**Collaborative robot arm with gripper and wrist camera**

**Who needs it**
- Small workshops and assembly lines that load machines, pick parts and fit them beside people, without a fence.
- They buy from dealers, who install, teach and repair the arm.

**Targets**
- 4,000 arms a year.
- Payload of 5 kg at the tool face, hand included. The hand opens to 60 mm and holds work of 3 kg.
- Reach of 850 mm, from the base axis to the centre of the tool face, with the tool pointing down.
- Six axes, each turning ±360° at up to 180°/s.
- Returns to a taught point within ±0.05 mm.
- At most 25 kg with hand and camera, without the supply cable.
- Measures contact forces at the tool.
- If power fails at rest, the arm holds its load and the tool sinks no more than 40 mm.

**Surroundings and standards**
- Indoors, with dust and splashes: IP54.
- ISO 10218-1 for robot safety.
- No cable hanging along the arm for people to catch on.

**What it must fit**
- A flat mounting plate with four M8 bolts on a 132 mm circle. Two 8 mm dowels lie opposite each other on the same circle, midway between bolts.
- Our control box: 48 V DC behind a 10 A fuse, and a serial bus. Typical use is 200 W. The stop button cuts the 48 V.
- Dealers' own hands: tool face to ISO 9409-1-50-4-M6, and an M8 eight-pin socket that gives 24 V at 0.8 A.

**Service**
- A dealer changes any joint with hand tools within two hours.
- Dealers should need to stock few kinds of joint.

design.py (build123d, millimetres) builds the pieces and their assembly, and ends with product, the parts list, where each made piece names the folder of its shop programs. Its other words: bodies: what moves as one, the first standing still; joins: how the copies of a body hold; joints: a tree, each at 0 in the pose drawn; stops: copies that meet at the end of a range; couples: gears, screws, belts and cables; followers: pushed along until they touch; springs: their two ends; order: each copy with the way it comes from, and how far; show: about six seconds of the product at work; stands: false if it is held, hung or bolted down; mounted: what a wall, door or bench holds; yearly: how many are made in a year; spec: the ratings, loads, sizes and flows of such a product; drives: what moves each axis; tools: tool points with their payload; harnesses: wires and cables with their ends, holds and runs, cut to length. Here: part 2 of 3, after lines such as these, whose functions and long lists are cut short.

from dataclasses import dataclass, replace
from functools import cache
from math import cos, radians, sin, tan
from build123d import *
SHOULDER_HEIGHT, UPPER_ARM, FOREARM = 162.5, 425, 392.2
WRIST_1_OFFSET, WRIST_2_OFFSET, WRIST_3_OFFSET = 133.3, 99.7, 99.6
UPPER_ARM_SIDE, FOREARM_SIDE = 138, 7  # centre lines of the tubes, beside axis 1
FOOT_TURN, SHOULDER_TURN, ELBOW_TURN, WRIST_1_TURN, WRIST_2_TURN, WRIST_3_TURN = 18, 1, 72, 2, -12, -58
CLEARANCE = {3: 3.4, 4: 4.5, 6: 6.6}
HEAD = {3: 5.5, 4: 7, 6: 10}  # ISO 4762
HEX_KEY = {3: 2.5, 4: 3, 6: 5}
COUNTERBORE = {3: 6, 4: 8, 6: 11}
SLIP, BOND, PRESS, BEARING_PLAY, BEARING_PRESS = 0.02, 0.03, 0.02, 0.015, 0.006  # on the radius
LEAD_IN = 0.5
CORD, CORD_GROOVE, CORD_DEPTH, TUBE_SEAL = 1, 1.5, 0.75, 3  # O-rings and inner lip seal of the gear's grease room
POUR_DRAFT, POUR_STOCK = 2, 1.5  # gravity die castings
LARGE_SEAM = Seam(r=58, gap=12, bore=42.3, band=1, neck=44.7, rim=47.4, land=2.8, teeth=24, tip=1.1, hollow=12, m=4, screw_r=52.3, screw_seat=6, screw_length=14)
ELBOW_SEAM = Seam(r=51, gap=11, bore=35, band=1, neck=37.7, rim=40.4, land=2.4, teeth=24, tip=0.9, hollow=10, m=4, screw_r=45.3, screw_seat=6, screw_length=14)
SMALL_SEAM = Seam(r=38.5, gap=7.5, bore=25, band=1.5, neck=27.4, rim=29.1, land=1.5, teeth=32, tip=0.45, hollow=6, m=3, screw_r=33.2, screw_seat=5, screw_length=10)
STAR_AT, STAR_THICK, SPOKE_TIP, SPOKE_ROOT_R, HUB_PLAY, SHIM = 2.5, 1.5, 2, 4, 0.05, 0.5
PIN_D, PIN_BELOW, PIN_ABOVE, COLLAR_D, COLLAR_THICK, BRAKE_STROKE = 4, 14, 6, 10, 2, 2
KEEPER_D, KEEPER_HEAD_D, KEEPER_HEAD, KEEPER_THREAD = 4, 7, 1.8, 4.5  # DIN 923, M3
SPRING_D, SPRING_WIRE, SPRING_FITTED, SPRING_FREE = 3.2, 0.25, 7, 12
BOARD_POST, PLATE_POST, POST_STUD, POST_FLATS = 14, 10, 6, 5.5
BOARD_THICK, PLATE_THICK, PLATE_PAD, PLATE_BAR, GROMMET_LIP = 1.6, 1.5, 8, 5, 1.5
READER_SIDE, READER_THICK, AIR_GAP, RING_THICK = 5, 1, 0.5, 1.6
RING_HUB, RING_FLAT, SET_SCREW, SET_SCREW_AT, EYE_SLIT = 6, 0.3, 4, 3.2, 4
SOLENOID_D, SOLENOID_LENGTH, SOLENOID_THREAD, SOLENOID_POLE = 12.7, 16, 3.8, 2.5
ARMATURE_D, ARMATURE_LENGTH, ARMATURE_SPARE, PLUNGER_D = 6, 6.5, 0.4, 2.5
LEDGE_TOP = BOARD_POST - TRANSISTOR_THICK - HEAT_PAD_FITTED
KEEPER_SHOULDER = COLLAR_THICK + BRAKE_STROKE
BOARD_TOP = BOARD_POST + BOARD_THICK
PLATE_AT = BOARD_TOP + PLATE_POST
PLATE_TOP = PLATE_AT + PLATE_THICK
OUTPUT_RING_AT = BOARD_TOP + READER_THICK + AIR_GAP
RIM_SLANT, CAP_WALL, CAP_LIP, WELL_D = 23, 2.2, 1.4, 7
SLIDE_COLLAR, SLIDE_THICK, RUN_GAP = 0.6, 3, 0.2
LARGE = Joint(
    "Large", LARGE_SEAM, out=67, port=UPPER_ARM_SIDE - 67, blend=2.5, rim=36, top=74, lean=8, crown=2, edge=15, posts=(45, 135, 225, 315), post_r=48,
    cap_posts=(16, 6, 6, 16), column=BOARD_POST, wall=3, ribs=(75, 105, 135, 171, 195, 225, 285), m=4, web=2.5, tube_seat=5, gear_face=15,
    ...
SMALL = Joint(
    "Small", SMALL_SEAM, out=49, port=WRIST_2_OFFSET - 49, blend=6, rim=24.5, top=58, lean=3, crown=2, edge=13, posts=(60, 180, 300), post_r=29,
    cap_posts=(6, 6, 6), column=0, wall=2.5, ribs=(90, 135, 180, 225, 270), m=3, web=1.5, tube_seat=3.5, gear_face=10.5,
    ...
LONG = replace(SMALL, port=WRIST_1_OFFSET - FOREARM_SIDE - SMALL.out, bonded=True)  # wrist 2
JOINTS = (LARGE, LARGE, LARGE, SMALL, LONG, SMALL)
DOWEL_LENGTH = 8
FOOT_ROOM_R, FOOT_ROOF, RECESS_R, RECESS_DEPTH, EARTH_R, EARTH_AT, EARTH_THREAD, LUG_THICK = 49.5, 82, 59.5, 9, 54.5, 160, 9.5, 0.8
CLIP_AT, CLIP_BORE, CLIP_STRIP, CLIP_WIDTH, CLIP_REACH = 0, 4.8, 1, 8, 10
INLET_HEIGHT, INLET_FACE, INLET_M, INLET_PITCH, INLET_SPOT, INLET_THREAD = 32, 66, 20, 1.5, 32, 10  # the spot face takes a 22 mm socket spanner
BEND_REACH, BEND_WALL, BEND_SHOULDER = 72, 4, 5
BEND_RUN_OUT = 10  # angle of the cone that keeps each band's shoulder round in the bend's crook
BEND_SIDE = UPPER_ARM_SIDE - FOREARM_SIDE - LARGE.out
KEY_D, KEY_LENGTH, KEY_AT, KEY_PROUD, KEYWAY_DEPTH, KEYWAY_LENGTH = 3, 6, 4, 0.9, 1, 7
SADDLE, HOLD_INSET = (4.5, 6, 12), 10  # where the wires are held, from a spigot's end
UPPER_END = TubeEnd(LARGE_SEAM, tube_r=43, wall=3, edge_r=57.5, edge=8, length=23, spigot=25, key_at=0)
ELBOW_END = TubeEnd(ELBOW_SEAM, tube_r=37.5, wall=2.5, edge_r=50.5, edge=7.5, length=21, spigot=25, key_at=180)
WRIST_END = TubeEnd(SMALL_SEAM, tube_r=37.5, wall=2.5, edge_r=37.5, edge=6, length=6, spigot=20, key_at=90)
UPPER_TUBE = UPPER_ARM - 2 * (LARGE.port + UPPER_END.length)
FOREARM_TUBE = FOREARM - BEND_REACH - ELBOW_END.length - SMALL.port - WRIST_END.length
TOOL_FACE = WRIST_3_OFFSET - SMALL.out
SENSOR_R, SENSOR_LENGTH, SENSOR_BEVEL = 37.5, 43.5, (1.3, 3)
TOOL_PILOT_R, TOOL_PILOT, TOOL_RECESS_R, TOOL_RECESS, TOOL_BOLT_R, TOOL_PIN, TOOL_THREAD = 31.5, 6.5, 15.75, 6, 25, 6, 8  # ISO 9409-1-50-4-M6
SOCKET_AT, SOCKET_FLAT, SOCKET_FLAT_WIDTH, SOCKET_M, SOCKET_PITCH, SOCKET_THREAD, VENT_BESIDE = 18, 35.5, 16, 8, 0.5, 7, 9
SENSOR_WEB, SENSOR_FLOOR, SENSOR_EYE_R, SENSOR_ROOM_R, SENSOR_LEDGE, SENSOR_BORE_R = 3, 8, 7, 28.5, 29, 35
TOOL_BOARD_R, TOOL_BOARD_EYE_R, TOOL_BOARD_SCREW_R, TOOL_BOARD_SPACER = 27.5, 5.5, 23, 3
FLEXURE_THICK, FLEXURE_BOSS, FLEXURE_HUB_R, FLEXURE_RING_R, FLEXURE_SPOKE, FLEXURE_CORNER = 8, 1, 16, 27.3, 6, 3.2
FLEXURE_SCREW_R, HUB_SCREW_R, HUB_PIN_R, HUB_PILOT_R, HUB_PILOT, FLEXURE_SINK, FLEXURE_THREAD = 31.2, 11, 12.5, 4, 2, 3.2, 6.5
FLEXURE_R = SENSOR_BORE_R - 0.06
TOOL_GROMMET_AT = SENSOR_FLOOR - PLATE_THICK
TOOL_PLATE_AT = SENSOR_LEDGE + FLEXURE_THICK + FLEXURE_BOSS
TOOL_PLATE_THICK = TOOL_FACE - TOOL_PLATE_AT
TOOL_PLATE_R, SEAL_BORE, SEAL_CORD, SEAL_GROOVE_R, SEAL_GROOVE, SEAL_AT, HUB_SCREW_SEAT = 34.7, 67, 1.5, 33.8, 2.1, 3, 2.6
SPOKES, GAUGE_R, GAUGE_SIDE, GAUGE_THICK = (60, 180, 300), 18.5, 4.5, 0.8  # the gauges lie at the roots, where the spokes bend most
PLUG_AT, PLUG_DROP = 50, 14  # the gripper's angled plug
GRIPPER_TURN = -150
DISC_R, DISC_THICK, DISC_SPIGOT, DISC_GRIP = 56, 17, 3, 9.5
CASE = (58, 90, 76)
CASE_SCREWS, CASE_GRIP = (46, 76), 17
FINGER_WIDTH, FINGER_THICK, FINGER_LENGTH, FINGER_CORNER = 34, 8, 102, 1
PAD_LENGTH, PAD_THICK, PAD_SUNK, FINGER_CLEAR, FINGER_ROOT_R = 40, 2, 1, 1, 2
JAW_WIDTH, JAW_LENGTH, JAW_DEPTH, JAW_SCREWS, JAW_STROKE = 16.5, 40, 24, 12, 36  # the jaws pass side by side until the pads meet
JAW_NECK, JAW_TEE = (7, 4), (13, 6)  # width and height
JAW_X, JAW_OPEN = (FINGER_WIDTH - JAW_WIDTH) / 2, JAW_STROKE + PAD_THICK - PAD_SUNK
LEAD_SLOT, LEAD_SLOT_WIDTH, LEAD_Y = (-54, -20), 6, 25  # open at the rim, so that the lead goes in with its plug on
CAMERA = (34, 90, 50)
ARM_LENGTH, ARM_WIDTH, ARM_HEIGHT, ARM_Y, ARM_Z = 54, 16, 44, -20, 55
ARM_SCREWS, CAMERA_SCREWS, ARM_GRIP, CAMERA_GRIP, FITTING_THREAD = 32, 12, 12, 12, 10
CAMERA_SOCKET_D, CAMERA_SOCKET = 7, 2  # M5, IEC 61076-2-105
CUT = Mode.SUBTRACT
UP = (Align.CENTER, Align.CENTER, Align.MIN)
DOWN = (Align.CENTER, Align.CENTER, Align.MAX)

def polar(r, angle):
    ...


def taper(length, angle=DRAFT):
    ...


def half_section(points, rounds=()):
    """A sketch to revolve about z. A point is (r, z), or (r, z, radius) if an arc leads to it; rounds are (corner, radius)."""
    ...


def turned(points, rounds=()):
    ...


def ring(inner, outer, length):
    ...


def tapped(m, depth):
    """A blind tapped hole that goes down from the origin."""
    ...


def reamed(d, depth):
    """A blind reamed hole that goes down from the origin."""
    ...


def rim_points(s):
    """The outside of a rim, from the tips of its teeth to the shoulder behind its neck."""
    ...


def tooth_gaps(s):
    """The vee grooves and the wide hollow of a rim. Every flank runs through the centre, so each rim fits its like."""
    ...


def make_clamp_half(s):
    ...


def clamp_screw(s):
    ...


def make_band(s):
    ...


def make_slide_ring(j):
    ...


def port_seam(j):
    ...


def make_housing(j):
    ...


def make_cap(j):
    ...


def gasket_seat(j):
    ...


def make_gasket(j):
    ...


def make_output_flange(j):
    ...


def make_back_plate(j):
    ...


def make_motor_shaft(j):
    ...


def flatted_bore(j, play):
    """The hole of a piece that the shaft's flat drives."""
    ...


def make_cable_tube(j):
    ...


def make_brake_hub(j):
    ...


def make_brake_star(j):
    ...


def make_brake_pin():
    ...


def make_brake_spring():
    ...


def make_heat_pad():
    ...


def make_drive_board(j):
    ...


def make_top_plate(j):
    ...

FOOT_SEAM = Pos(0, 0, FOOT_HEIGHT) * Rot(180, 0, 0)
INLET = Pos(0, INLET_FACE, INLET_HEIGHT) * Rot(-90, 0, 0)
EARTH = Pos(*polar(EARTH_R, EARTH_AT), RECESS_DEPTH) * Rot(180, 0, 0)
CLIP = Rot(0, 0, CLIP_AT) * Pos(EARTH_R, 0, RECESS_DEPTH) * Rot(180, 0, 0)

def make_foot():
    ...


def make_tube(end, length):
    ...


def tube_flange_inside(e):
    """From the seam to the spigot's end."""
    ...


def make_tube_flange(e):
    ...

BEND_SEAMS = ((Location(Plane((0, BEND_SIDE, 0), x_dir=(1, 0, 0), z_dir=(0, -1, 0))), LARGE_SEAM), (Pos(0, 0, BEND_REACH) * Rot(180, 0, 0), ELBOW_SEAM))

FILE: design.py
def bend_body(wall):
    """A quarter turn that narrows from the elbow's barrel to the forearm's flange."""
    side, reach = BEND_SIDE - LARGE_SEAM.half + POUR_STOCK, BEND_REACH - ELBOW_SEAM.half + POUR_STOCK
    sections = []
    for k in range(7):
        c, s = polar(1, 15 * k)
        plane = Plane((0, side * (1 - s), reach * (1 - c)), x_dir=(0, s, c), z_dir=(0, -c, s))
        sections.append(Face(Wire.make_circle(LARGE.neck + (ELBOW_END.edge_r - LARGE.neck) * k / 6 - wall, plane)))
    with BuildPart() as body:
        loft(sections)
    return body.part


@cache
def bend_outside():
    with BuildPart() as body:
        add(bend_body(0))
        for (place, s), edge in zip(BEND_SEAMS, (LARGE.neck, ELBOW_END.edge_r)):
            tip, shoulder, collar, back = -s.tip - POUR_STOCK, s.half - POUR_STOCK, s.rim + POUR_STOCK, s.half + BEND_SHOULDER
            cone = [(edge + taper(s.half - z, BEND_RUN_OUT), z) for z in (shoulder - 0.05, back)]
            with Locations(place):
                add(turned([(0, tip), (s.bore - POUR_STOCK - 0.5, tip), (collar, tip + 0.9), (collar, shoulder - 3), *cone, (0, back)]))
    return body.part


@cache
def bend_room(core_print=5):
    with BuildPart() as room:
        add(bend_body(BEND_WALL))
        for place, s in BEND_SEAMS:
            split(bisect_by=Plane(place).offset(s.half + BEND_SHOULDER), keep=Keep.TOP)
        for place, s in BEND_SEAMS:
            with Locations(place * Pos(0, 0, -core_print)):
                Cylinder(s.bore - POUR_STOCK, core_print + s.half + BEND_SHOULDER + 1, align=UP)
    return room.part


def make_elbow_bend():
    with BuildPart() as bend:
        add(bend_outside())
        add(bend_room(), mode=CUT)
        for place, s in BEND_SEAMS:
            deep = s.half + BEND_SHOULDER + 1
            with Locations(place):
                add(turned([(0, deep), (s.bore, deep), (s.bore, -s.tip), *rim_points(s), (s.r + 5, s.half), (s.r + 5, -s.half), (0, -s.half)]), mode=CUT)
                add(tooth_gaps(s), mode=CUT)
    return bend.part


# ================================================================ tool flange with its force sensor
TOOL_SOCKET = Pos(SOCKET_FLAT, 0, SOCKET_AT) * Rot(0, 90, 0)
TOOL_BOARD_HOLES = [polar(TOOL_BOARD_SCREW_R, a) for a in SPOKES]
FLEXURE_HOLES = [polar(FLEXURE_SCREW_R, 30 + 60 * k) for k in range(6)]
HUB_HOLES = [polar(HUB_SCREW_R, 30 + 60 * k) for k in range(6)]
FLEXURE_PIN, HUB_PIN = polar(FLEXURE_SCREW_R, 180), polar(HUB_PIN_R, 0)
TOOL_BOLTS = [polar(TOOL_BOLT_R, 45 + 90 * k) for k in range(4)]
SENSOR_SEAM_SIDE = [(SMALL_SEAM.bore, -SMALL_SEAM.tip), (SMALL_SEAM.bore, SENSOR_WEB), (SENSOR_EYE_R, SENSOR_WEB), (SENSOR_EYE_R, TOOL_GROMMET_AT),
                    (SMALL.eye_r, TOOL_GROMMET_AT)]
SENSOR_INSIDE = [(SENSOR_BORE_R + LEAD_IN, SENSOR_LENGTH), (SENSOR_BORE_R, SENSOR_LENGTH - 1), (SENSOR_BORE_R, SENSOR_LEDGE), (SENSOR_ROOM_R, SENSOR_LEDGE),
                 (SENSOR_ROOM_R, SENSOR_FLOOR), (SMALL.eye_r, SENSOR_FLOOR)]
SENSOR_OUTSIDE = [(SENSOR_R - SENSOR_BEVEL[0], SENSOR_LENGTH), (SENSOR_R, SENSOR_LENGTH - SENSOR_BEVEL[1]), (SENSOR_R, SMALL_SEAM.half)]
FLEXURE_OUTSIDE = [(FLEXURE_HUB_R - 1, FLEXURE_THICK + FLEXURE_BOSS), (FLEXURE_HUB_R - 1, FLEXURE_THICK), (FLEXURE_R, FLEXURE_THICK),
                   (FLEXURE_R, LEAD_IN), (FLEXURE_R - LEAD_IN, 0)]
TOOL_PLATE_FRONT = [(TOOL_PILOT_R - LEAD_IN, TOOL_PLATE_THICK), (TOOL_PILOT_R, TOOL_PLATE_THICK - LEAD_IN), (TOOL_PILOT_R, TOOL_PLATE_THICK - TOOL_PILOT),
                    (TOOL_PLATE_R - LEAD_IN, TOOL_PLATE_THICK - TOOL_PILOT), (TOOL_PLATE_R, TOOL_PLATE_THICK - TOOL_PILOT - LEAD_IN)]
TOOL_PLATE_BACK = [(HUB_PILOT_R - SLIP - LEAD_IN, -HUB_PILOT), (HUB_PILOT_R - SLIP, LEAD_IN - HUB_PILOT), (HUB_PILOT_R - SLIP, 0), (TOOL_PLATE_R - LEAD_IN, 0), (TOOL_PLATE_R, LEAD_IN)]
TOOL_PLATE_RECESS = [(TOOL_RECESS_R + LEAD_IN, TOOL_PLATE_THICK), (TOOL_RECESS_R, TOOL_PLATE_THICK - LEAD_IN), (TOOL_RECESS_R, TOOL_PLATE_THICK - TOOL_RECESS)]


def make_sensor_housing():
    with BuildPart() as housing:
        revolve(half_section([*rim_points(SMALL_SEAM), *SENSOR_OUTSIDE[::-1], *SENSOR_INSIDE, *SENSOR_SEAM_SIDE[::-1]]), Axis.Z)
        add(tooth_gaps(SMALL_SEAM), mode=CUT)
        with Locations([(*p, SENSOR_WEB) for p in TOOL_BOARD_HOLES]):
            Cylinder(1.5, SENSOR_FLOOR - SENSOR_WEB, align=UP, mode=CUT)
        with Locations([(*p, SENSOR_LEDGE) for p in FLEXURE_HOLES]):
            add(tapped(3, FLEXURE_THREAD), mode=CUT)
        with Locations((*FLEXURE_PIN, SENSOR_LEDGE)):
            add(reamed(3, DOWEL_LENGTH / 2), mode=CUT)
        with Locations(TOOL_SOCKET):
            Box(SOCKET_FLAT_WIDTH, SENSOR_R, 5, align=UP, mode=CUT)
            Cylinder(SOCKET_M / 2, 10, align=DOWN, mode=CUT)
            with Locations((0, -VENT_BESIDE)):
                Cylinder(1.5, 10, align=DOWN, mode=CUT)
    return housing.part


def make_tool_board():
    with BuildPart() as board:
        with BuildSketch():
            Circle(TOOL_BOARD_R)
            Circle(TOOL_BOARD_EYE_R, mode=CUT)
            with Locations(TOOL_BOARD_HOLES):
                Circle(1.6, mode=CUT)
        extrude(amount=BOARD_THICK)
    return board.part


@cache
def flexure_windows():
    with BuildSketch() as windows:
        Circle(FLEXURE_RING_R)
        Circle(FLEXURE_HUB_R, mode=CUT)
        with Locations([Rot(0, 0, a) * Pos(GAUGE_R, 0) for a in SPOKES]):
            Rectangle(FLEXURE_RING_R, FLEXURE_SPOKE, mode=CUT)
        fillet([v for v in windows.vertices() if abs(v.Y) > 0.01], FLEXURE_CORNER)
    return windows.sketch


def make_flexure():
    top = FLEXURE_THICK + FLEXURE_BOSS
    with BuildPart() as flexure:
        revolve(half_section([*FLEXURE_OUTSIDE, (HUB_PILOT_R, 0), (HUB_PILOT_R, top - LEAD_IN), (HUB_PILOT_R + LEAD_IN, top)]), Axis.Z)
        extrude(flexure_windows(), FLEXURE_THICK, dir=(0, 0, 1), mode=CUT)
        with Locations([(*p, FLEXURE_THICK) for p in FLEXURE_HOLES]):
            CounterBoreHole(CLEARANCE[3] / 2, COUNTERBORE[3] / 2, FLEXURE_SINK)
        with Locations(HUB_HOLES):
            Hole(2)
        with Locations(HUB_PIN, FLEXURE_PIN):
            Hole(1.5)
    return flexure.part


def make_tool_plate():
    floor = TOOL_PLATE_THICK - TOOL_RECESS
    with BuildPart() as plate:
        revolve(half_section([(0, -HUB_PILOT), *TOOL_PLATE_BACK, *TOOL_PLATE_FRONT[::-1], *TOOL_PLATE_RECESS, (0, floor)]), Axis.Z)
        with Locations((0, 0, SEAL_AT - SEAL_GROOVE / 2)):
            add(ring(SEAL_GROOVE_R, SENSOR_R, SEAL_GROOVE), mode=CUT)
        with Locations([(*p, TOOL_PLATE_THICK) for p in TOOL_BOLTS]):
            add(tapped(6, TOOL_THREAD), mode=CUT)
        with Locations((TOOL_BOLT_R, 0, TOOL_PLATE_THICK)):
            add(reamed(TOOL_PIN, TOOL_PIN), mode=CUT)
        with Locations([(*p, floor) for p in HUB_HOLES]):
            CounterBoreHole(CLEARANCE[4] / 2, COUNTERBORE[4] / 2, floor - HUB_SCREW_SEAT)
        with Locations(Pos(HUB_PIN) * Rot(180, 0, 0)):
            add(reamed(3 + 2 * SLIP, DOWEL_LENGTH / 2 + 0.3), mode=CUT)
    return plate.part


# ================================================================ gripper fittings
CASE_HOLES = [(x * CASE_SCREWS[0] / 2, y * CASE_SCREWS[1] / 2) for x in (-1, 1) for y in (-1, 1)]
DISC_BOLTS = [polar(TOOL_BOLT_R, 45 + 90 * k - GRIPPER_TURN) for k in range(4)]
DISC_PIN = polar(TOOL_BOLT_R, -GRIPPER_TURN)
CASE_PINS = [(0, -CASE_SCREWS[1] / 2), (0, CASE_SCREWS[1] / 2)]
DISC_BACK = [(TOOL_RECESS_R - SLIP - LEAD_IN, -DISC_SPIGOT), (TOOL_RECESS_R - SLIP, LEAD_IN - DISC_SPIGOT), (TOOL_RECESS_R - SLIP, 0), (DISC_R - LEAD_IN, 0), (DISC_R, LEAD_IN)]
DISC_FRONT = [(DISC_R - LEAD_IN, DISC_THICK), (DISC_R, DISC_THICK - LEAD_IN)]
JAW_HOLES = [(JAW_X, (JAW_DEPTH + k * JAW_SCREWS) / 2) for k in (-1, 1)]
FINGER_HOLES = [(-x, y) for x, y in JAW_HOLES]
FINGER_STEP, FINGER_TIP = (JAW_WIDTH - FINGER_WIDTH / 2, JAW_DEPTH + FINGER_CLEAR), JAW_DEPTH + FINGER_LENGTH


def make_gripper_disc():
    with BuildPart() as disc:
        revolve(half_section([(0, -DISC_SPIGOT), *DISC_BACK, *DISC_FRONT[::-1], (0, DISC_THICK)]), Axis.Z)
        with Locations([(*p, DISC_THICK) for p in DISC_BOLTS]):
            CounterBoreHole(CLEARANCE[6] / 2, COUNTERBORE[6] / 2, DISC_THICK - DISC_GRIP)
        with Locations(DISC_PIN):
            Hole(TOOL_PIN / 2 + 0.05)
        with Locations([(*p, DISC_THICK) for p in CASE_HOLES]):
            add(tapped(4, FITTING_THREAD), mode=CUT)
        with Locations([(*p, DISC_THICK) for p in CASE_PINS]):
            add(reamed(4, DOWEL_LENGTH / 2), mode=CUT)
        with BuildSketch():  # way for the gripper's lead
            with Locations((sum(LEAD_SLOT) / 2, LEAD_Y)):
                SlotCenterToCenter(LEAD_SLOT[1] - LEAD_SLOT[0], LEAD_SLOT_WIDTH)
        extrude(amount=DISC_THICK, mode=CUT)
    return disc.part


def make_finger():
    """Lies along y from its root, with its outer face up."""
    with BuildPart() as finger:
        with BuildSketch():
            RectangleRounded(FINGER_WIDTH, FINGER_TIP, FINGER_CORNER, align=(Align.CENTER, Align.MIN))
            with Locations(FINGER_STEP):  # the other jaw passes here
                RectangleRounded(FINGER_WIDTH, 2 * JAW_DEPTH, FINGER_ROOT_R, align=(Align.MIN, Align.MAX), mode=CUT)
        extrude(amount=FINGER_THICK)
        with Locations((0, FINGER_TIP - PAD_LENGTH / 2)):  # rebate for the pad
            Box(FINGER_WIDTH, PAD_LENGTH, PAD_SUNK, align=UP, mode=CUT)
        with Locations([(*p, FINGER_THICK) for p in FINGER_HOLES]):
            CounterBoreHole(CLEARANCE[4] / 2, COUNTERBORE[4] / 2, FINGER_THICK / 2)
    return finger.part


def make_finger_pad():
    with BuildPart() as pad:
        with BuildSketch():
            RectangleRounded(FINGER_WIDTH, PAD_LENGTH, FINGER_CORNER)
        extrude(amount=PAD_THICK)
    return pad.part


def make_camera_arm():
    """Stands on the gripper's side, with the camera on its top"""
    with BuildPart() as arm:
        Box(ARM_HEIGHT, ARM_WIDTH, ARM_LENGTH, align=UP)
        with Locations((0, 0, ARM_LENGTH)):
            with GridLocations(ARM_SCREWS, 0, 2, 1):
                CounterBoreHole(CLEARANCE[4] / 2, COUNTERBORE[4] / 2, ARM_LENGTH - ARM_GRIP)
            with GridLocations(CAMERA_SCREWS, 0, 2, 1):
                add(tapped(4, FITTING_THREAD), mode=CUT)
    return arm.part


# ================================================================ bought parts
@cache
def make_cap_screw(m, length):
    with BuildPart() as screw:
        Cylinder(HEAD[m] / 2, m, align=UP)
        Cylinder(m / 2, length, align=DOWN)
        with BuildSketch(Plane.XY.offset(m)):
            RegularPolygon(HEX_KEY[m] / 2, 6, major_radius=False)
        extrude(amount=-m / 2, mode=CUT)
    return screw.part


@cache
def make_button_screw(length):
    """ISO 7380, M3."""
    with BuildPart() as screw:
        revolve(half_section([(0, -length), (1.5, -length), (1.5, 0), (2.85, 0), (2.85, 0.25), (1.3, 1.65, -3), (0, 1.65)]), Axis.Z)
        with BuildSketch(Plane.XY.offset(1.65)):
            RegularPolygon(1, 6, major_radius=False)
        extrude(amount=-1.1, mode=CUT)
    return screw.part


@cache
def make_dowel(d, length):
    with BuildPart() as dowel:
        Cylinder(d / 2, length, align=UP)
        chamfer(dowel.edges().filter_by(GeomType.CIRCLE), 0.3)
    return dowel.part


def post_thread(length):
    return min(6, length - 1)


@cache
def make_post(length):
    with BuildPart() as post:
        with BuildSketch():
            RegularPolygon(POST_FLATS / 2, 6, major_radius=False)
        extrude(amount=length)
        Cylinder(1.5, POST_STUD, align=DOWN)
        with Locations((0, 0, length)):
            Cylinder(1.5, post_thread(length), align=DOWN, mode=CUT)
    return post.part


def raceway(j, r):
    """The vee in which the crossed rollers run."""
    middle, depth = j.race_length / 2 + 1, j.race_length / 6
    return [(r, middle - depth), (r + depth, middle), (r, middle + depth)]


def make_output_bearing_outer(j):
    r = j.spline_r - 1.9
    with BuildPart() as race:
        revolve(half_section([(j.gear_r, j.race_length), (j.gear_r, 0), (r + 3, 0), (r + 3, 3), (r, 3), *raceway(j, r), (r, j.race_length)]), Axis.Z)
        with Locations(j.gear_holes):
            Hole(CLEARANCE[j.m] / 2)
    return race.part


def make_output_bearing_inner(j):
    r = j.spline_r - 1.95
    return turned([(j.pitch_r + 1, 0), (r, 0), *raceway(j, r), (r, j.race_length - 0.5), (j.pitch_r + 1, j.race_length - 0.5)])


def lip_seal(inner, outer, width):
    middle, lip = (inner + outer) / 2, inner - 0.4
    return turned([(outer, 0), (outer, width), (inner + 0.8, width), (lip, 0.8), (lip, 0.2), (middle - 0.4, 0.2), (middle, width - 1), (middle + 0.5, width - 1), (middle + 0.5, 0)])


def make_output_seal(j):
    return lip_seal(j.spline_r - 1.95, j.spline_r + 1.1, 3)


def make_shaft_seal(j):
    bore, outside, width = j.seal_sizes
    return lip_seal(bore / 2, outside / 2, width)


def make_tube_seal(j):
    return lip_seal(j.tube_r, j.tube_bearing_r, TUBE_SEAL)


@cache
def make_cord(bore):
    with BuildPart() as cord:
        Torus((bore + CORD) / 2, CORD / 2)
    return cord.part


def make_circular_spline(j):
    with BuildPart() as spline:
        revolve(half_section([(j.pitch_r + 0.1, 0), (j.spline_r - LEAD_IN, 0), (j.spline_r, LEAD_IN), (j.spline_r, j.spline_length - 0.5),
                              (j.spline_r - 2.5, j.spline_length - 0.5), (j.spline_r - 2.5, j.spline_length), (j.pitch_r + 0.1, j.spline_length)]), Axis.Z)
        with Locations(j.flange_holes):
            Cylinder(j.m / 2, j.spline_length - 1, align=UP, mode=CUT)
        with Locations(polar(j.flange_screw_r, j.dowel_at)):
            Cylinder(j.dowel / 2 + SLIP, DOWEL_LENGTH / 2 + 0.5, align=UP, mode=CUT)
    return spline.part


def make_flexspline(j):
    """A thin hat: the brim lies on z = 0, the toothed band at the far end of the sleeve."""
    end, inner, wall, brim = j.cam_at - 1 - j.hat_at, j.pitch_r - 0.8, 0.45, j.spline_r + 1
    band = end + j.cam_length + 1
    with BuildPart() as hat:
        revolve(half_section([(j.gear_r, 0), (j.gear_r, j.hat_thick), (brim, j.hat_thick), (brim, 1 + wall), (inner, 1 + wall), (inner, end), (j.pitch_r, end),
                              (j.pitch_r, band), (inner + wall, band + 1), (inner + wall, 1), (brim, 1), (brim, 0)]), Axis.Z)
        with Locations(j.gear_holes):
            Hole(CLEARANCE[j.m] / 2)
    return hat.part


def make_wave_generator(j):
    outer, ball = j.pitch_r - 0.85, j.pitch_r / 8
    with BuildPart() as cam:
        add(ring(j.cam_r, outer, j.cam_length))
        chamfer(cam.edges().filter_by(GeomType.CIRCLE).group_by(SortBy.RADIUS)[0], 0.4)
        with Locations((0, 0, 0), (0, 0, j.cam_length - 1)):  # between the rings of its thin bearing
            add(ring(outer - 0.8 - ball, outer - 0.8, 1), mode=CUT)
    return cam.part


def make_stator(j):
    with BuildPart() as stator:
        add(ring(j.air_r, j.stator_r, j.stack))
        chamfer(stator.edges().filter_by(GeomType.CIRCLE).group_by(SortBy.RADIUS)[-1], 0.3)
        inner, outer, low, high, edge = j.air_r + 1.3, j.stator_r - j.stack_rim, -j.winding, j.stack + j.winding, 0.3 * j.winding
        revolve(half_section([(inner, low + edge), (inner + edge, low), (outer - edge, low), (outer, low + edge),
                              (outer, high - edge), (outer - edge, high), (inner + edge, high), (inner, high - edge)]), Axis.Z)
        for z in (low, j.stack):  # gaps between the eighteen coils
            with Locations((0, 0, z)), PolarLocations((inner + outer) / 2, 18, j.lead_at + 10):
                Box(outer - inner + 1, 0.8, j.winding, align=UP, mode=CUT)
    return stator.part


def make_rotor(j):
    with BuildPart() as rotor:
        add(ring(j.rotor_r, j.air_r - 0.6, j.stack))
        chamfer(rotor.edges().filter_by(GeomType.CIRCLE).group_by(SortBy.RADIUS)[0], 0.4)
        with PolarLocations(j.air_r - 0.6, 16):  # gaps between the magnets
            Box(3, 1, j.stack, align=UP, mode=CUT)
    return rotor.part


def bearing_track(sizes, play):
    _, _, width, inner = sizes
    r = inner / 2 + play
    return [(r, 0), (r, width / 2 - 1), (r + 1, width / 2), (r, width / 2 + 1), (r, width)]


def make_bearing_inner(sizes):
    bore, width = sizes[0] / 2, sizes[2]
    return turned([*bearing_track(sizes, 0), (bore + 0.3, width), (bore, width - 0.3), (bore, 0.3), (bore + 0.3, 0)])


def make_bearing_outer(sizes):
    outer, width, track = sizes[1] / 2, sizes[2], bearing_track(sizes, 0.05)
    r = track[0][0]
    face = max(outer - 1.8, r + 0.7)
    return turned([(face, 0), (face, 0.3), (r, 0.3), *track[1:4], (r, width - 0.3), (face, width - 0.3), (face, width),
                   (outer - 0.3, width), (outer, width - 0.3), (outer, 0.3), (outer - 0.3, 0)])


def wave_washer(inner, outer, thick, free):
    """Three waves at their free height, which is more than the room that they are pressed into."""
    rise, sections = free - thick, []
    for angle in range(0, 121, 10):
        z = rise * (1 - cos(radians(3 * angle))) / 2
        sections.append(Face(Wire.make_polygon([(*polar(r, angle), z + up) for r, up in ((inner, 0), (outer, 0), (outer, thick), (inner, thick))])))
    with BuildPart() as washer:
        wave = loft(sections, mode=Mode.PRIVATE)
        with PolarLocations(0, 3):
            add(wave)
    return washer.part


def make_preload_spring(j):
    return wave_washer(j.bearing_r - 2.5, j.bearing_r - 0.45, j.bearing_spring[0], j.preload + j.squeeze)


def make_friction_spring(j):
    with BuildPart() as spring:
        add(wave_washer(j.journal - 1, j.hub_r, j.clutch[0], j.preload + j.squeeze))
        extrude(flatted_bore(j, 2 * HUB_PLAY), 2 * j.preload, both=True, mode=CUT)
    return spring.part


def make_brake_shim(j):
    return ring(j.journal + HUB_PLAY, j.hub_r, SHIM)


def make_keeper():
    """A slotted shoulder screw, whose head stands over the brake pin's collar."""
    top = KEEPER_SHOULDER + KEEPER_HEAD
    with BuildPart() as screw:
        revolve(half_section([(0, -KEEPER_THREAD), (1.5, -KEEPER_THREAD), (1.5, 0), (KEEPER_D / 2, 0), (KEEPER_D / 2, KEEPER_SHOULDER),
                              (KEEPER_HEAD_D / 2, KEEPER_SHOULDER), (KEEPER_HEAD_D / 2, top), (0, top)], [(6, 0.5)]), Axis.Z)
        with Locations((0, 0, top)):
            Box(KEEPER_HEAD_D, 0.8, KEEPER_HEAD / 2, align=DOWN, mode=CUT)
    return screw.part


def make_circlip(j):
    thick, groove = j.clip
    with BuildPart() as clip:
        with BuildSketch():
            with Locations((-0.4, 0)):
                Circle(1.2 * j.journal + 0.3)
            with Locations((groove / 2 + 1.6, 0)):
                RectangleRounded(4.2, 8, 1.5)
            Circle(groove / 2, mode=CUT)
            with Locations((groove / 2 + 1.8, 0)):
                Rectangle(6, 1, mode=CUT)
                with GridLocations(0, 4.4, 1, 2):
                    Circle(0.85, mode=CUT)
        extrude(amount=thick)
    return clip.part


def encoder_ring(j, bore, flat, length):
    """Its tracks lie in z = 0. A set screw on +x holds it on a flat, so that it comes off for service."""
    hub = flat + SET_SCREW + 0.3
    with BuildPart() as encoder:
        revolve(half_section([(bore, 0), (j.encoder_r, 0), (j.encoder_r, RING_THICK), (hub, RING_THICK), (hub, length), (bore, length)]), Axis.Z)
        with Locations(set_screw(flat) * Pos(0, 0, 0.5)):
            Cylinder(1.5, SET_SCREW + 1, align=DOWN, mode=CUT)
    return encoder.part


def encoder_flats(j):
    """How far the flats of motor shaft and cable tube lie from the axis."""
    return j.journal - j.flat, j.ring_seat - RING_FLAT


def make_motor_encoder(j):
    """Its hub stops on the circlip."""
    return encoder_ring(j, j.journal + SLIP, encoder_flats(j)[0], j.shaft_end - j.clip_at - j.clip[0])


def make_output_encoder(j):
    return encoder_ring(j, j.ring_seat + SLIP, encoder_flats(j)[1], RING_HUB)


def set_screw(flat):
    return Pos(flat + SET_SCREW, 0, SET_SCREW_AT) * Rot(0, 90, 0)


def make_set_screw():
    """ISO 4026, M3."""
    with BuildPart() as screw:
        revolve(half_section([(0, 0), (1.5, 0), (1.5, 0.5 - SET_SCREW), (1, -SET_SCREW), (0, -SET_SCREW)]), Axis.Z)
        with BuildSketch():
            RegularPolygon(0.75, 6, major_radius=False)
        extrude(amount=-2, mode=CUT)
    return screw.part


def make_encoder_reader():
    with BuildPart() as chip:
        Box(READER_SIDE, READER_SIDE, READER_THICK, align=UP)
    return chip.part


def make_solenoid():
    """Hangs from z = 0. The armature has room to spare at both ends, for the scatter of the posts."""
    with BuildPart() as coil:
        Cylinder(SOLENOID_D / 2, SOLENOID_LENGTH, align=DOWN)
        Cylinder(1.5, SOLENOID_THREAD, align=DOWN, mode=CUT)
        with Locations((0, 0, SOLENOID_POLE - SOLENOID_LENGTH)):
            Cylinder(ARMATURE_D / 2 + 0.05, ARMATURE_LENGTH + BRAKE_STROKE + 2 * ARMATURE_SPARE, align=UP, mode=CUT)
            Cylinder(PLUNGER_D / 2 + 0.05, SOLENOID_POLE, align=DOWN, mode=CUT)
    return coil.part


def make_plunger():
    rod = PLATE_AT - SOLENOID_LENGTH + SOLENOID_POLE + ARMATURE_SPARE - PIN_ABOVE
    return turned([(0, 0), (PLUNGER_D / 2, 0), (PLUNGER_D / 2, rod), (ARMATURE_D / 2, rod), (ARMATURE_D / 2, rod + ARMATURE_LENGTH), (0, rod + ARMATURE_LENGTH)])


def make_grommet(j):
    neck, lip, top = j.eye_r, j.eye_r + GROMMET_LIP, PLATE_THICK + GROMMET_LIP
    return turned([(j.bundle_r + 0.6, -GROMMET_LIP), (lip, -GROMMET_LIP), (lip, 0), (neck, 0), (neck, PLATE_THICK), (lip, PLATE_THICK), (lip, top),
                   (j.bundle_r + 0.6, top), (j.bundle_r - 0.6, PLATE_THICK), (j.bundle_r - 0.6, 0)])


def make_tie_saddle():
    """Its foot fits the bore of the elbow's flange; the wires run along z, and their tie through the slot."""
    bore = tube_flange_inside(ELBOW_END)[-1][0]
    with BuildPart() as saddle:
        with Locations((bore - SADDLE[0] / 2, 0)):
            Box(*SADDLE)
            Box(1.5, SADDLE[1], 4, mode=CUT)
        Cylinder(bore, SADDLE[2], mode=Mode.INTERSECT)
    return saddle.part


def make_cable_clip():
    with BuildPart() as clip:
        with BuildSketch(Plane.XZ):
            with Locations((-CLIP_REACH, 0)):
                Rectangle(CLIP_REACH + CLIP_WIDTH / 2, 2 * CLIP_STRIP, align=Align.MIN)
            with Locations((-CLIP_REACH, CLIP_STRIP - CLIP_BORE / 2)):
                Circle(CLIP_BORE / 2 + CLIP_STRIP)
                Circle(CLIP_BORE / 2, mode=CUT)
        extrude(amount=CLIP_WIDTH / 2, both=True)
        Hole(CLEARANCE[4] / 2)
    return clip.part


def panel_socket(m, thread, collar_d, collar, nose_d, nose, pins):
    with BuildPart() as socket:
        Cylinder(m / 2, thread, align=DOWN)
        with BuildSketch():
            RegularPolygon(collar_d / 2, 6)
        extrude(amount=collar)
        Cylinder(nose_d / 2, nose, align=UP)
        with Locations((0, 0, nose)), PolarLocations(nose_d / 4, pins):
            Cylinder(nose_d / 20, nose / 2, align=DOWN, mode=CUT)
    return socket.part


def make_base_socket():
    return panel_socket(INLET_M, INLET_THREAD, 25, 4, 21, 16, 6)


def make_tool_socket():
    return panel_socket(SOCKET_M, SOCKET_THREAD, 11.5, 2, 8, 9, 8)


def make_gripper_plug():
    """In the tool socket's frame; its lead leaves toward -x."""
    height = PLUG_AT - SOCKET_FLAT
    with BuildPart() as plug:
        revolve(half_section([(4, 3), (5, 3), (5, height + 3), (4, height + 4), (0, height + 4), (0, 9), (4, 9)]), Axis.Z)
        with Locations(Pos(0, 0, height) * Rot(0, -90, 0)):
            Cone(3.2, 2.4, PLUG_DROP, align=UP)
    return plug.part


def make_strain_gauge():
    with BuildPart() as gauge:
        Box(GAUGE_SIDE, GAUGE_SIDE, GAUGE_THICK, align=DOWN)
    return gauge.part


def make_board_spacer():
    return ring(1.6, 3, TOOL_BOARD_SPACER)


def make_tool_seal():
    with BuildPart() as seal:
        Torus((SEAL_BORE + SEAL_CORD) / 2 + 0.15, SEAL_CORD / 2)
    return seal.part


def jaw_guide(play):
    """The tee under a jaw, in the plane of its finger's face."""
    with BuildSketch(Plane.XZ) as tee:
        with Locations((JAW_X, 0)):
            Rectangle(JAW_NECK[0] + 2 * play, JAW_NECK[1], align=(Align.CENTER, Align.MAX))
        with Locations((JAW_X, -JAW_NECK[1] - JAW_TEE[1] / 2)):
            Rectangle(JAW_TEE[0] + 2 * play, JAW_TEE[1] + 2 * play)
    return tee.sketch


JAW_SEATS = [Rot(0, 0, a) * Pos(0, JAW_OPEN, CASE[2] - JAW_DEPTH) for a in (0, 180)]


def make_gripper_case():
    (width, length, height), travel = CASE, JAW_LENGTH + JAW_STROKE
    with BuildPart() as case:
        Box(width, length, height, align=UP)
        chamfer(case.edges(), 0.8)
        for seat in JAW_SEATS:  # a way for each jaw and its finger's root
            extrude(seat * jaw_guide(0.05), travel, mode=CUT)
            with Locations(seat * Pos(0, -travel, -0.2)):
                Box(2 * JAW_X, length, height, align=Align.MIN, mode=CUT)
        with Locations(CAMERA_ARM * Pos(0, -ARM_WIDTH)):  # the camera's socket
            Cylinder(CAMERA_SOCKET_D / 2, CAMERA_SOCKET, align=UP)
            Cylinder(2.5, CAMERA_SOCKET, align=UP, mode=CUT)
        with Locations([(*p, height) for p in CASE_HOLES]):
            CounterBoreHole(CLEARANCE[4] / 2, COUNTERBORE[4] / 2, height - CASE_GRIP)
        with Locations(CASE_PINS):
            Cylinder(2 + SLIP, DOWEL_LENGTH / 2 + 0.5, align=UP, mode=CUT)
        with Locations(CAMERA_ARM), GridLocations(ARM_SCREWS, 0, 2, 1):
            Cylinder(2, FITTING_THREAD, align=DOWN, mode=CUT)
    return case.part


def make_gripper_jaw():
    """Its finger's face is y = 0, and the finger's root z = 0."""
    with BuildPart() as jaw:
        with Locations((JAW_X, -JAW_LENGTH / 2)):
            Box(JAW_WIDTH, JAW_LENGTH, JAW_DEPTH, align=UP)
        extrude(jaw_guide(0), JAW_LENGTH)
        with BuildSketch(Plane.XZ), Locations(JAW_HOLES):
            Circle(2)
        extrude(amount=FITTING_THREAD, mode=CUT)
    return jaw.part


def make_camera():
    """Stands on the arm's top and looks toward -x."""
    depth, length, height = CAMERA
    with BuildPart() as camera:
        with Locations((0, -ARM_Y, 0)):
            Box(height, length, depth, align=UP)
        chamfer(camera.edges(), 1)
        with Locations((0, 0, depth)), GridLocations(CAMERA_SCREWS, 0, 2, 1):
            CounterBoreHole(CLEARANCE[4] / 2, COUNTERBORE[4] / 2, depth - CAMERA_GRIP)
        with Locations(Pos(-height / 2, -ARM_Y, depth / 2) * Rot(0, 90, 0)), GridLocations(0, 28, 1, 3):  # lenses
            Cylinder(6, 1.5, align=UP, mode=CUT)
    return camera.part


CAMERA_ARM = Pos(CASE[0] / 2, ARM_Y, ARM_Z - DISC_THICK) * Rot(0, 90, 0)


# ================================================================ where everything stands
def facing(origin, port, cap):
    return Location(Plane(origin, x_dir=port, z_dir=cap))


def point(frame, x=0, y=0, z=0):
    return [round(v, 3) for v in (frame * Pos(x, y, z)).position]


def way(frame, x=0, y=0, z=0):
    return [round(v, 7) for v in (frame * Pos(x, y, z)).position - frame.position]


FLIP = Rot(180, 0, 0)
FOOT = Rot(0, 0, FOOT_TURN)
UPPER = Pos(0, UPPER_ARM_SIDE, SHOULDER_HEIGHT) * Rot(0, SHOULDER_TURN, 0)
FORE = UPPER * Pos(0, FOREARM_SIDE - UPPER_ARM_SIDE, UPPER_ARM) * Rot(0, ELBOW_TURN, 0)
WRIST_1 = FORE * Pos(0, WRIST_1_OFFSET - FOREARM_SIDE, FOREARM) * Rot(0, WRIST_1_TURN, 0)
WRIST_2 = WRIST_1 * Pos(0, 0, WRIST_2_OFFSET) * Rot(0, 0, WRIST_2_TURN)
MODULE = [facing((0, 0, SHOULDER_HEIGHT), (0, 1, 0), (0, 0, 1)),
          UPPER * facing((0, 0, 0), (0, 0, 1), (0, 1, 0)),
          UPPER * facing((0, 0, UPPER_ARM), (0, 0, -1), (0, 1, 0)),
          FORE * facing((0, 0, FOREARM), (0, 0, -1), (0, -1, 0)),
          WRIST_1 * facing((0, 0, 0), (0, -1, 0), (0, 0, -1)),
          WRIST_2 * facing((0, 0, 0), (0, 0, -1), (-1, 0, 0))]

PORT = [place * port_seam(j) for place, j in zip(MODULE, JOINTS)]
TOOL = MODULE[5] * Pos(0, 0, -SMALL.out) * FLIP * Rot(0, 0, WRIST_3_TURN)
OUTPUT = [place * FLIP for place in (FOOT * FOOT_SEAM, PORT[0], FORE * BEND_SEAMS[0][0], PORT[4], PORT[5], TOOL)]
ELBOW_FLANGE = FORE * BEND_SEAMS[1][0] * FLIP
SEAMS = {LARGE_SEAM: [OUTPUT[0], OUTPUT[1], PORT[1], PORT[2], OUTPUT[2]], ELBOW_SEAM: [ELBOW_FLANGE * Rot(0, 0, 90)], SMALL_SEAM: [PORT[3], *OUTPUT[3:]]}
BONDED = {"Upper arm flange-1": (PORT[1] * FLIP, UPPER_END), "Upper arm flange-2": (PORT[2] * FLIP, UPPER_END), "Forearm elbow flange-1": (ELBOW_FLANGE, ELBOW_END),
          "Forearm wrist flange-1": (PORT[3] * FLIP, WRIST_END), "Neck flange-1": (PORT[4], WRIST_END)}
TIE_SADDLE = ELBOW_FLANGE * Pos(0, 0, ELBOW_END.length + ELBOW_END.spigot - HOLD_INSET)
FLEXURE = TOOL * Pos(0, 0, SENSOR_LEDGE)
TOOL_PLATE = TOOL * Pos(0, 0, TOOL_PLATE_AT)
TOOL_BOARD = TOOL * Pos(0, 0, SENSOR_FLOOR + TOOL_BOARD_SPACER)
DISC = TOOL * Pos(0, 0, TOOL_FACE) * Rot(0, 0, GRIPPER_TURN)
GRIPPER = DISC * Pos(0, 0, DISC_THICK)
JAWS = [GRIPPER * seat for seat in JAW_SEATS]
FINGERS = [jaw * facing((0, 0, 0), (-1, 0, 0), (0, 1, 0)) for jaw in JAWS]
ARM = GRIPPER * CAMERA_ARM
SIZES = (LARGE, SMALL)


def in_housing(j, z=0, spots=((0, 0),)):
    """Places in the three joints of one size, which keep still with the housing."""
    return [place * Pos(*p, z) for place, each in zip(MODULE, JOINTS) if each.name == j.name for p in spots]


def on_output(j, z, spots=((0, 0),)):
    """Likewise, turned with the output."""
    return [place * Pos(*p, z + j.out) for place, each in zip(OUTPUT, JOINTS) if each.name == j.name for p in spots]


def at_posts(z):
    return [place for j in SIZES for place in in_housing(j, j.deck + z, j.post_holes)]


def at_brakes(z):
    return [place for j in SIZES for place in in_housing(j, j.deck + z, [j.pin_hole])]


def at_bearings(j):
    return [place * Pos(0, 0, z) for place in in_housing(j) for z in (j.front_bearing_at, j.rear_bearing_at)]


def at_encoders(j):
    """The rings on motor shaft and cable tube, in the joint's frame."""
    return Pos(0, 0, j.shaft_end) * Rot(0, 180, 0), Pos(0, 0, j.deck + OUTPUT_RING_AT) * Rot(0, 0, j.key_at)


def at_set_screws(j):
    return [place * set_screw(flat) for place, flat in zip(at_encoders(j), encoder_flats(j))]


def reader_spots(j):
    """The read heads under and on the board."""
    return [polar(j.encoder_r - READER_SIDE / 2 - 0.5, a) for a in (270, 90)]


def clamps(s):
    return [place * Rot(0, 0, a) for place in SEAMS[s] for a in (0, 180)]


def copies(piece, places):
    return [place * piece for place in places]


if __name__ == "__main__":
    assembly = Compound(children=[
        FOOT * make_foot(),  # Foot-1
        FOOT * INLET * make_base_socket(),  # Base socket-1
        FOOT * EARTH * Pos(0, 0, LUG_THICK) * make_cap_screw(4, 8),  # Earth screw-1
        FOOT * CLIP * make_cable_clip(),  # Cable clip-1
        FOOT * CLIP * Pos(0, 0, 2 * CLIP_STRIP) * make_cap_screw(4, 10),  # Cable clip screw-1
        *copies(make_housing(LARGE), MODULE[:3]),  # Large housing
        *copies(make_housing(SMALL), MODULE[3::2]),  # Small housing
        MODULE[4] * make_housing(LONG),  # Long-neck housing-1
        PORT[4] * make_tube_flange(WRIST_END),  # Neck flange-1
        UPPER * Pos(0, 0, LARGE.port + UPPER_END.length) * Rot(0, 0, 90) * make_tube(UPPER_END, UPPER_TUBE),  # Upper arm tube-1
        *copies(make_tube_flange(UPPER_END), [PORT[1] * FLIP, PORT[2] * FLIP]),  # Upper arm flange
        FORE * make_elbow_bend(),  # Elbow bend-1
        ELBOW_FLANGE * make_tube_flange(ELBOW_END),  # Forearm elbow flange-1
        TIE_SADDLE * make_tie_saddle(),  # Tie saddle-1
        FORE * Pos(0, 0, BEND_REACH + ELBOW_END.length) * Rot(0, 0, ELBOW_END.key_at) * make_tube(ELBOW_END, FOREARM_TUBE),  # Forearm tube-1
        PORT[3] * FLIP * make_tube_flange(WRIST_END),  # Forearm wrist flange-1
        *copies(make_dowel(KEY_D, KEY_LENGTH), [place * e.key for place, e in BONDED.values()]),  # Clocking pin
        *copies(make_clamp_half(LARGE_SEAM), clamps(LARGE_SEAM)),  # Large clamp half
        *copies(make_cap_screw(LARGE_SEAM.m, LARGE_SEAM.screw_length), [p * clamp_screw(LARGE_SEAM) for p in clamps(LARGE_SEAM)]),  # Large clamp screw
        *copies(make_band(LARGE_SEAM), SEAMS[LARGE_SEAM]),  # Large band
        *copies(make_clamp_half(ELBOW_SEAM), clamps(ELBOW_SEAM)),  # Elbow clamp half
        *copies(make_cap_screw(ELBOW_SEAM.m, ELBOW_SEAM.screw_length), [p * clamp_screw(ELBOW_SEAM) for p in clamps(ELBOW_SEAM)]),  # Elbow clamp screw
        *copies(make_band(ELBOW_SEAM), SEAMS[ELBOW_SEAM]),  # Elbow band
        *copies(make_clamp_half(SMALL_SEAM), clamps(SMALL_SEAM)),  # Small clamp half
        *copies(make_cap_screw(SMALL_SEAM.m, SMALL_SEAM.screw_length), [p * clamp_screw(SMALL_SEAM) for p in clamps(SMALL_SEAM)]),  # Small clamp screw
        *copies(make_band(SMALL_SEAM), SEAMS[SMALL_SEAM]),  # Small band
        *copies(make_cap(LARGE), in_housing(LARGE)),  # Large cap
        *copies(make_gasket(LARGE), [p * gasket_seat(LARGE) for p in in_housing(LARGE)]),  # Large cap gasket
        *copies(make_slide_ring(LARGE), in_housing(LARGE, LARGE.mouth - SLIDE_COLLAR)),  # Large slide ring
        *copies(make_output_flange(LARGE), on_output(LARGE, -LARGE.out)),  # Large output flange
        *copies(make_cap_screw(LARGE.m, LARGE.flange_screw_length), [p * FLIP for p in on_output(LARGE, LARGE.web - LARGE.out, LARGE.flange_holes)]),  # Large flange screw
        *copies(make_dowel(LARGE.dowel, DOWEL_LENGTH), on_output(LARGE, LARGE.spline_at - DOWEL_LENGTH / 2, [polar(LARGE.flange_screw_r, LARGE.dowel_at)])),  # Large flange dowel
        *copies(make_cable_tube(LARGE), [p * Rot(0, 0, LARGE.key_at) for p in in_housing(LARGE, LARGE.tube_at - LARGE.out)]),  # Large cable tube
        *copies(make_tube_seal(LARGE), in_housing(LARGE, LARGE.front_bearing_at)),  # Large tube seal
        *copies(make_bearing_inner(LARGE.tube_bearing_sizes), in_housing(LARGE, LARGE.tube_bearing_at)),  # Large tube bearing inner ring
        *copies(make_bearing_outer(LARGE.tube_bearing_sizes), in_housing(LARGE, LARGE.tube_bearing_at)),  # Large tube bearing outer ring
        *copies(make_cord(LARGE.cords[0]), on_output(LARGE, LARGE.spline_at - CORD_DEPTH / 2)),  # Large flange O-ring
        *copies(make_cord(LARGE.cords[1]), in_housing(LARGE, LARGE.plate_at + CORD_DEPTH / 2)),  # Large back plate O-ring
        *copies(make_preload_spring(LARGE), on_output(LARGE, LARGE.spring_at - LARGE.squeeze / 2 - LARGE.out)),  # Large preload spring
        *copies(make_circular_spline(LARGE), on_output(LARGE, LARGE.spline_at)),  # Large circular spline
        *copies(make_output_bearing_inner(LARGE), on_output(LARGE, LARGE.race_at)),  # Large output bearing inner ring
        *copies(make_output_bearing_outer(LARGE), in_housing(LARGE, LARGE.race_at)),  # Large output bearing outer ring
        *copies(make_output_seal(LARGE), in_housing(LARGE, LARGE.race_at)),  # Large output seal
        *copies(make_flexspline(LARGE), in_housing(LARGE, LARGE.hat_at)),  # Large flexspline
        *copies(make_wave_generator(LARGE), in_housing(LARGE, LARGE.cam_at)),  # Large wave generator
        *copies(make_cap_screw(LARGE.m, LARGE.gear_screw_length), [p * FLIP for p in in_housing(LARGE, LARGE.race_at, LARGE.gear_holes)]),  # Large gear screw
        *copies(make_back_plate(LARGE), in_housing(LARGE, LARGE.plate_at)),  # Large back plate
        *copies(make_shaft_seal(LARGE), in_housing(LARGE, LARGE.plate_at)),  # Large shaft seal
        *copies(make_motor_shaft(LARGE), in_housing(LARGE)),  # Large motor shaft
        *copies(make_bearing_inner(LARGE.bearing_sizes), at_bearings(LARGE)),  # Large shaft bearing inner ring
        *copies(make_bearing_outer(LARGE.bearing_sizes), at_bearings(LARGE)),  # Large shaft bearing outer ring
        *copies(make_stator(LARGE), in_housing(LARGE, LARGE.stack_at)),  # Large stator
        *copies(make_rotor(LARGE), in_housing(LARGE, LARGE.stack_at)),  # Large rotor
        *copies(make_brake_hub(LARGE), in_housing(LARGE, LARGE.bearing_top)),  # Large brake hub
        *copies(make_brake_star(LARGE), in_housing(LARGE, LARGE.deck + STAR_AT)),  # Large brake star
        *copies(make_friction_spring(LARGE), in_housing(LARGE, LARGE.clip_at - SHIM - LARGE.preload - LARGE.squeeze / 2)),  # Large friction spring
        *copies(make_brake_shim(LARGE), in_housing(LARGE, LARGE.clip_at - SHIM)),  # Large brake shim
        *copies(make_circlip(LARGE), in_housing(LARGE, LARGE.clip_at)),  # Large circlip
        *copies(make_motor_encoder(LARGE), [p * at_encoders(LARGE)[0] for p in in_housing(LARGE)]),  # Large motor encoder ring
        *copies(make_drive_board(LARGE), in_housing(LARGE, LARGE.deck + BOARD_POST)),  # Large drive board
        *copies(make_heat_pad(), in_housing(LARGE, LARGE.deck + LEDGE_TOP)),  # Thermal pad
        *copies(make_output_encoder(LARGE), [p * at_encoders(LARGE)[1] for p in in_housing(LARGE)]),  # Large output encoder ring
        *copies(make_top_plate(LARGE), in_housing(LARGE, LARGE.deck + PLATE_AT)),  # Large top plate
        *copies(make_grommet(LARGE), in_housing(LARGE, LARGE.deck + PLATE_AT)),  # Large grommet
        *copies(make_post(LARGE.cap_posts[0]), in_housing(LARGE, LARGE.deck + PLATE_TOP, LARGE.post_holes[::3])),  # Long cap post
        *copies(make_post(LARGE.cap_posts[1]), in_housing(LARGE, LARGE.deck + PLATE_TOP, LARGE.post_holes[1:3])),  # Large cap post
        *copies(make_cap(SMALL), in_housing(SMALL)),  # Small cap
        *copies(make_gasket(SMALL), [p * gasket_seat(SMALL) for p in in_housing(SMALL)]),  # Small cap gasket
        *copies(make_slide_ring(SMALL), in_housing(SMALL, SMALL.mouth - SLIDE_COLLAR)),  # Small slide ring
        *copies(make_output_flange(SMALL), on_output(SMALL, -SMALL.out)),  # Small output flange
        *copies(make_cap_screw(SMALL.m, SMALL.flange_screw_length), [p * FLIP for p in on_output(SMALL, SMALL.web - SMALL.out, SMALL.flange_holes)]),  # Small flange screw
        *copies(make_dowel(SMALL.dowel, DOWEL_LENGTH), on_output(SMALL, SMALL.spline_at - DOWEL_LENGTH / 2, [polar(SMALL.flange_screw_r, SMALL.dowel_at)])),  # Small flange dowel
        *copies(make_cable_tube(SMALL), [p * Rot(0, 0, SMALL.key_at) for p in in_housing(SMALL, SMALL.tube_at - SMALL.out)]),  # Small cable tube
        *copies(make_tube_seal(SMALL), in_housing(SMALL, SMALL.front_bearing_at)),  # Small tube seal
        *copies(make_bearing_inner(SMALL.tube_bearing_sizes), in_housing(SMALL, SMALL.tube_bearing_at)),  # Small tube bearing inner ring
        *copies(make_bearing_outer(SMALL.tube_bearing_sizes), in_housing(SMALL, SMALL.tube_bearing_at)),  # Small tube bearing outer ring
        *copies(make_cord(SMALL.cords[0]), on_output(SMALL, SMALL.spline_at - CORD_DEPTH / 2)),  # Small flange O-ring
        *copies(make_cord(SMALL.cords[1]), in_housing(SMALL, SMALL.plate_at + CORD_DEPTH / 2)),  # Small back plate O-ring
        *copies(make_preload_spring(SMALL), on_output(SMALL, SMALL.spring_at - SMALL.squeeze / 2 - SMALL.out)),  # Small preload spring
        *copies(make_circular_spline(SMALL), on_output(SMALL, SMALL.spline_at)),  # Small circular spline
        *copies(make_output_bearing_inner(SMALL), on_output(SMALL, SMALL.race_at)),  # Small output bearing inner ring
        *copies(make_output_bearing_outer(SMALL), in_housing(SMALL, SMALL.race_at)),  # Small output bearing outer ring
        *copies(make_output_seal(SMALL), in_housing(SMALL, SMALL.race_at)),  # Small output seal
        *copies(make_flexspline(SMALL), in_housing(SMALL, SMALL.hat_at)),  # Small flexspline
        *copies(make_wave_generator(SMALL), in_housing(SMALL, SMALL.cam_at)),  # Small wave generator
        *copies(make_cap_screw(SMALL.m, SMALL.gear_screw_length), [p * FLIP for p in in_housing(SMALL, SMALL.race_at, SMALL.gear_holes)]),  # Small gear screw
        *copies(make_back_plate(SMALL), in_housing(SMALL, SMALL.plate_at)),  # Small back plate
        *copies(make_shaft_seal(SMALL), in_housing(SMALL, SMALL.plate_at)),  # Small shaft seal
        *copies(make_motor_shaft(SMALL), in_housing(SMALL)),  # Small motor shaft
        *copies(make_bearing_inner(SMALL.bearing_sizes), at_bearings(SMALL)),  # Small shaft bearing inner ring
        *copies(make_bearing_outer(SMALL.bearing_sizes), at_bearings(SMALL)),  # Small shaft bearing outer ring
        *copies(make_stator(SMALL), in_housing(SMALL, SMALL.stack_at)),  # Small stator
        *copies(make_rotor(SMALL), in_housing(SMALL, SMALL.stack_at)),  # Small rotor
        *copies(make_brake_hub(SMALL), in_housing(SMALL, SMALL.bearing_top)),  # Small brake hub
        *copies(make_brake_star(SMALL), in_housing(SMALL, SMALL.deck + STAR_AT)),  # Small brake star
        *copies(make_friction_spring(SMALL), in_housing(SMALL, SMALL.clip_at - SHIM - SMALL.preload - SMALL.squeeze / 2)),  # Small friction spring
        *copies(make_brake_shim(SMALL), in_housing(SMALL, SMALL.clip_at - SHIM)),  # Small brake shim
        *copies(make_circlip(SMALL), in_housing(SMALL, SMALL.clip_at)),  # Small circlip
        *copies(make_motor_encoder(SMALL), [p * at_encoders(SMALL)[0] for p in in_housing(SMALL)]),  # Small motor encoder ring
        *copies(make_drive_board(SMALL), in_housing(SMALL, SMALL.deck + BOARD_POST)),  # Small drive board
        *copies(make_output_encoder(SMALL), [p * at_encoders(SMALL)[1] for p in in_housing(SMALL)]),  # Small output encoder ring
        *copies(make_top_plate(SMALL), in_housing(SMALL, SMALL.deck + PLATE_AT)),  # Small top plate
        *copies(make_grommet(SMALL), [*in_housing(SMALL, SMALL.deck + PLATE_AT), TOOL * Pos(0, 0, TOOL_GROMMET_AT)]),  # Small grommet
        *copies(make_post(SMALL.cap_posts[0]), in_housing(SMALL, SMALL.deck + PLATE_TOP, SMALL.post_holes)),  # Small cap post
        *copies(make_set_screw(), [p * screw for j in SIZES for p in in_housing(j) for screw in at_set_screws(j)]),  # Encoder set screw
        *copies(make_brake_spring(), at_brakes(-PIN_BELOW - SPRING_FITTED)),  # Brake spring
        *copies(make_brake_pin(), at_brakes(0)),  # Brake pin
        *copies(make_keeper(), [p for j in SIZES for p in in_housing(j, j.deck, [j.keeper_hole])]),  # Brake pin keeper
        *copies(make_plunger(), at_brakes(PIN_ABOVE)),  # Brake solenoid plunger
        *copies(make_solenoid(), at_brakes(PLATE_AT)),  # Brake solenoid
        *copies(make_button_screw(5), at_brakes(PLATE_TOP)),  # Solenoid screw
        *copies(make_post(BOARD_POST), in_housing(SMALL, SMALL.deck, SMALL.post_holes)),  # Board post
        *copies(make_post(PLATE_POST), at_posts(BOARD_TOP)),  # Plate post
        *copies(make_encoder_reader(), [p for j in SIZES for p in in_housing(j, j.deck + BOARD_POST - READER_THICK, reader_spots(j)[:1])]),  # Motor encoder reader
        *copies(make_encoder_reader(), [p for j in SIZES for p in in_housing(j, j.deck + BOARD_TOP, reader_spots(j)[1:])]),  # Output encoder reader
        *copies(make_button_screw(6), [place * Pos(*p, z + CAP_WALL) for place, j in zip(MODULE, JOINTS) for p, z in zip(j.post_holes, j.cap_seats)]),  # Cap screw
        TOOL * make_sensor_housing(),  # Sensor housing-1
        TOOL * TOOL_SOCKET * make_tool_socket(),  # Tool socket-1
        TOOL * TOOL_SOCKET * Pos(0, -VENT_BESIDE) * make_button_screw(4),  # Vent screw-1
        *copies(make_board_spacer(), [TOOL * Pos(*p, SENSOR_FLOOR) for p in TOOL_BOARD_HOLES]),  # Tool board spacer
        TOOL_BOARD * make_tool_board(),  # Tool board-1
        *copies(make_button_screw(8), [TOOL_BOARD * Pos(*p, BOARD_THICK) for p in TOOL_BOARD_HOLES]),  # Tool board screw
        FLEXURE * make_flexure(),  # Force sensor flexure-1
        *copies(make_strain_gauge(), [FLEXURE * Rot(0, 0, a) * Pos(GAUGE_R, 0) for a in SPOKES]),  # Strain gauge
        *copies(make_dowel(3, DOWEL_LENGTH), [FLEXURE * Pos(*FLEXURE_PIN, -DOWEL_LENGTH / 2), TOOL_PLATE * Pos(*HUB_PIN, -DOWEL_LENGTH / 2)]),  # Sensor dowel
        *copies(make_cap_screw(3, 10), [FLEXURE * Pos(*p, FLEXURE_THICK - FLEXURE_SINK) for p in FLEXURE_HOLES]),  # Flexure screw
        TOOL_PLATE * make_tool_plate(),  # Tool flange-1
        TOOL_PLATE * Pos(0, 0, SEAL_AT) * make_tool_seal(),  # Tool flange seal-1
        *copies(make_cap_screw(4, 10), [TOOL_PLATE * Pos(*p, HUB_SCREW_SEAT) for p in HUB_HOLES]),  # Tool flange screw
        DISC * Pos(*DISC_PIN, -TOOL_PIN) * make_dowel(TOOL_PIN, 2 * TOOL_PIN),  # Tool dowel-1
        DISC * make_gripper_disc(),  # Gripper disc-1
        *copies(make_cap_screw(6, 16), [DISC * Pos(*p, DISC_GRIP) for p in DISC_BOLTS]),  # Disc screw
        *copies(make_dowel(4, DOWEL_LENGTH), [GRIPPER * Pos(*p, -DOWEL_LENGTH / 2) for p in CASE_PINS]),  # Gripper dowel
        GRIPPER * make_gripper_case(),  # Gripper case-1
        *copies(make_gripper_jaw(), JAWS),  # Gripper jaw
        *copies(make_cap_screw(4, 25), [GRIPPER * Pos(*p, CASE_GRIP) for p in CASE_HOLES]),  # Gripper screw
        *copies(make_finger(), FINGERS),  # Finger
        *copies(make_finger_pad(), [place * Pos(0, FINGER_TIP - PAD_LENGTH / 2, PAD_SUNK - PAD_THICK) for place in FINGERS]),  # Finger pad
        *copies(make_cap_screw(4, 12), [place * Pos(*p, FINGER_THICK / 2) for place in FINGERS for p in FINGER_HOLES]),  # Finger screw
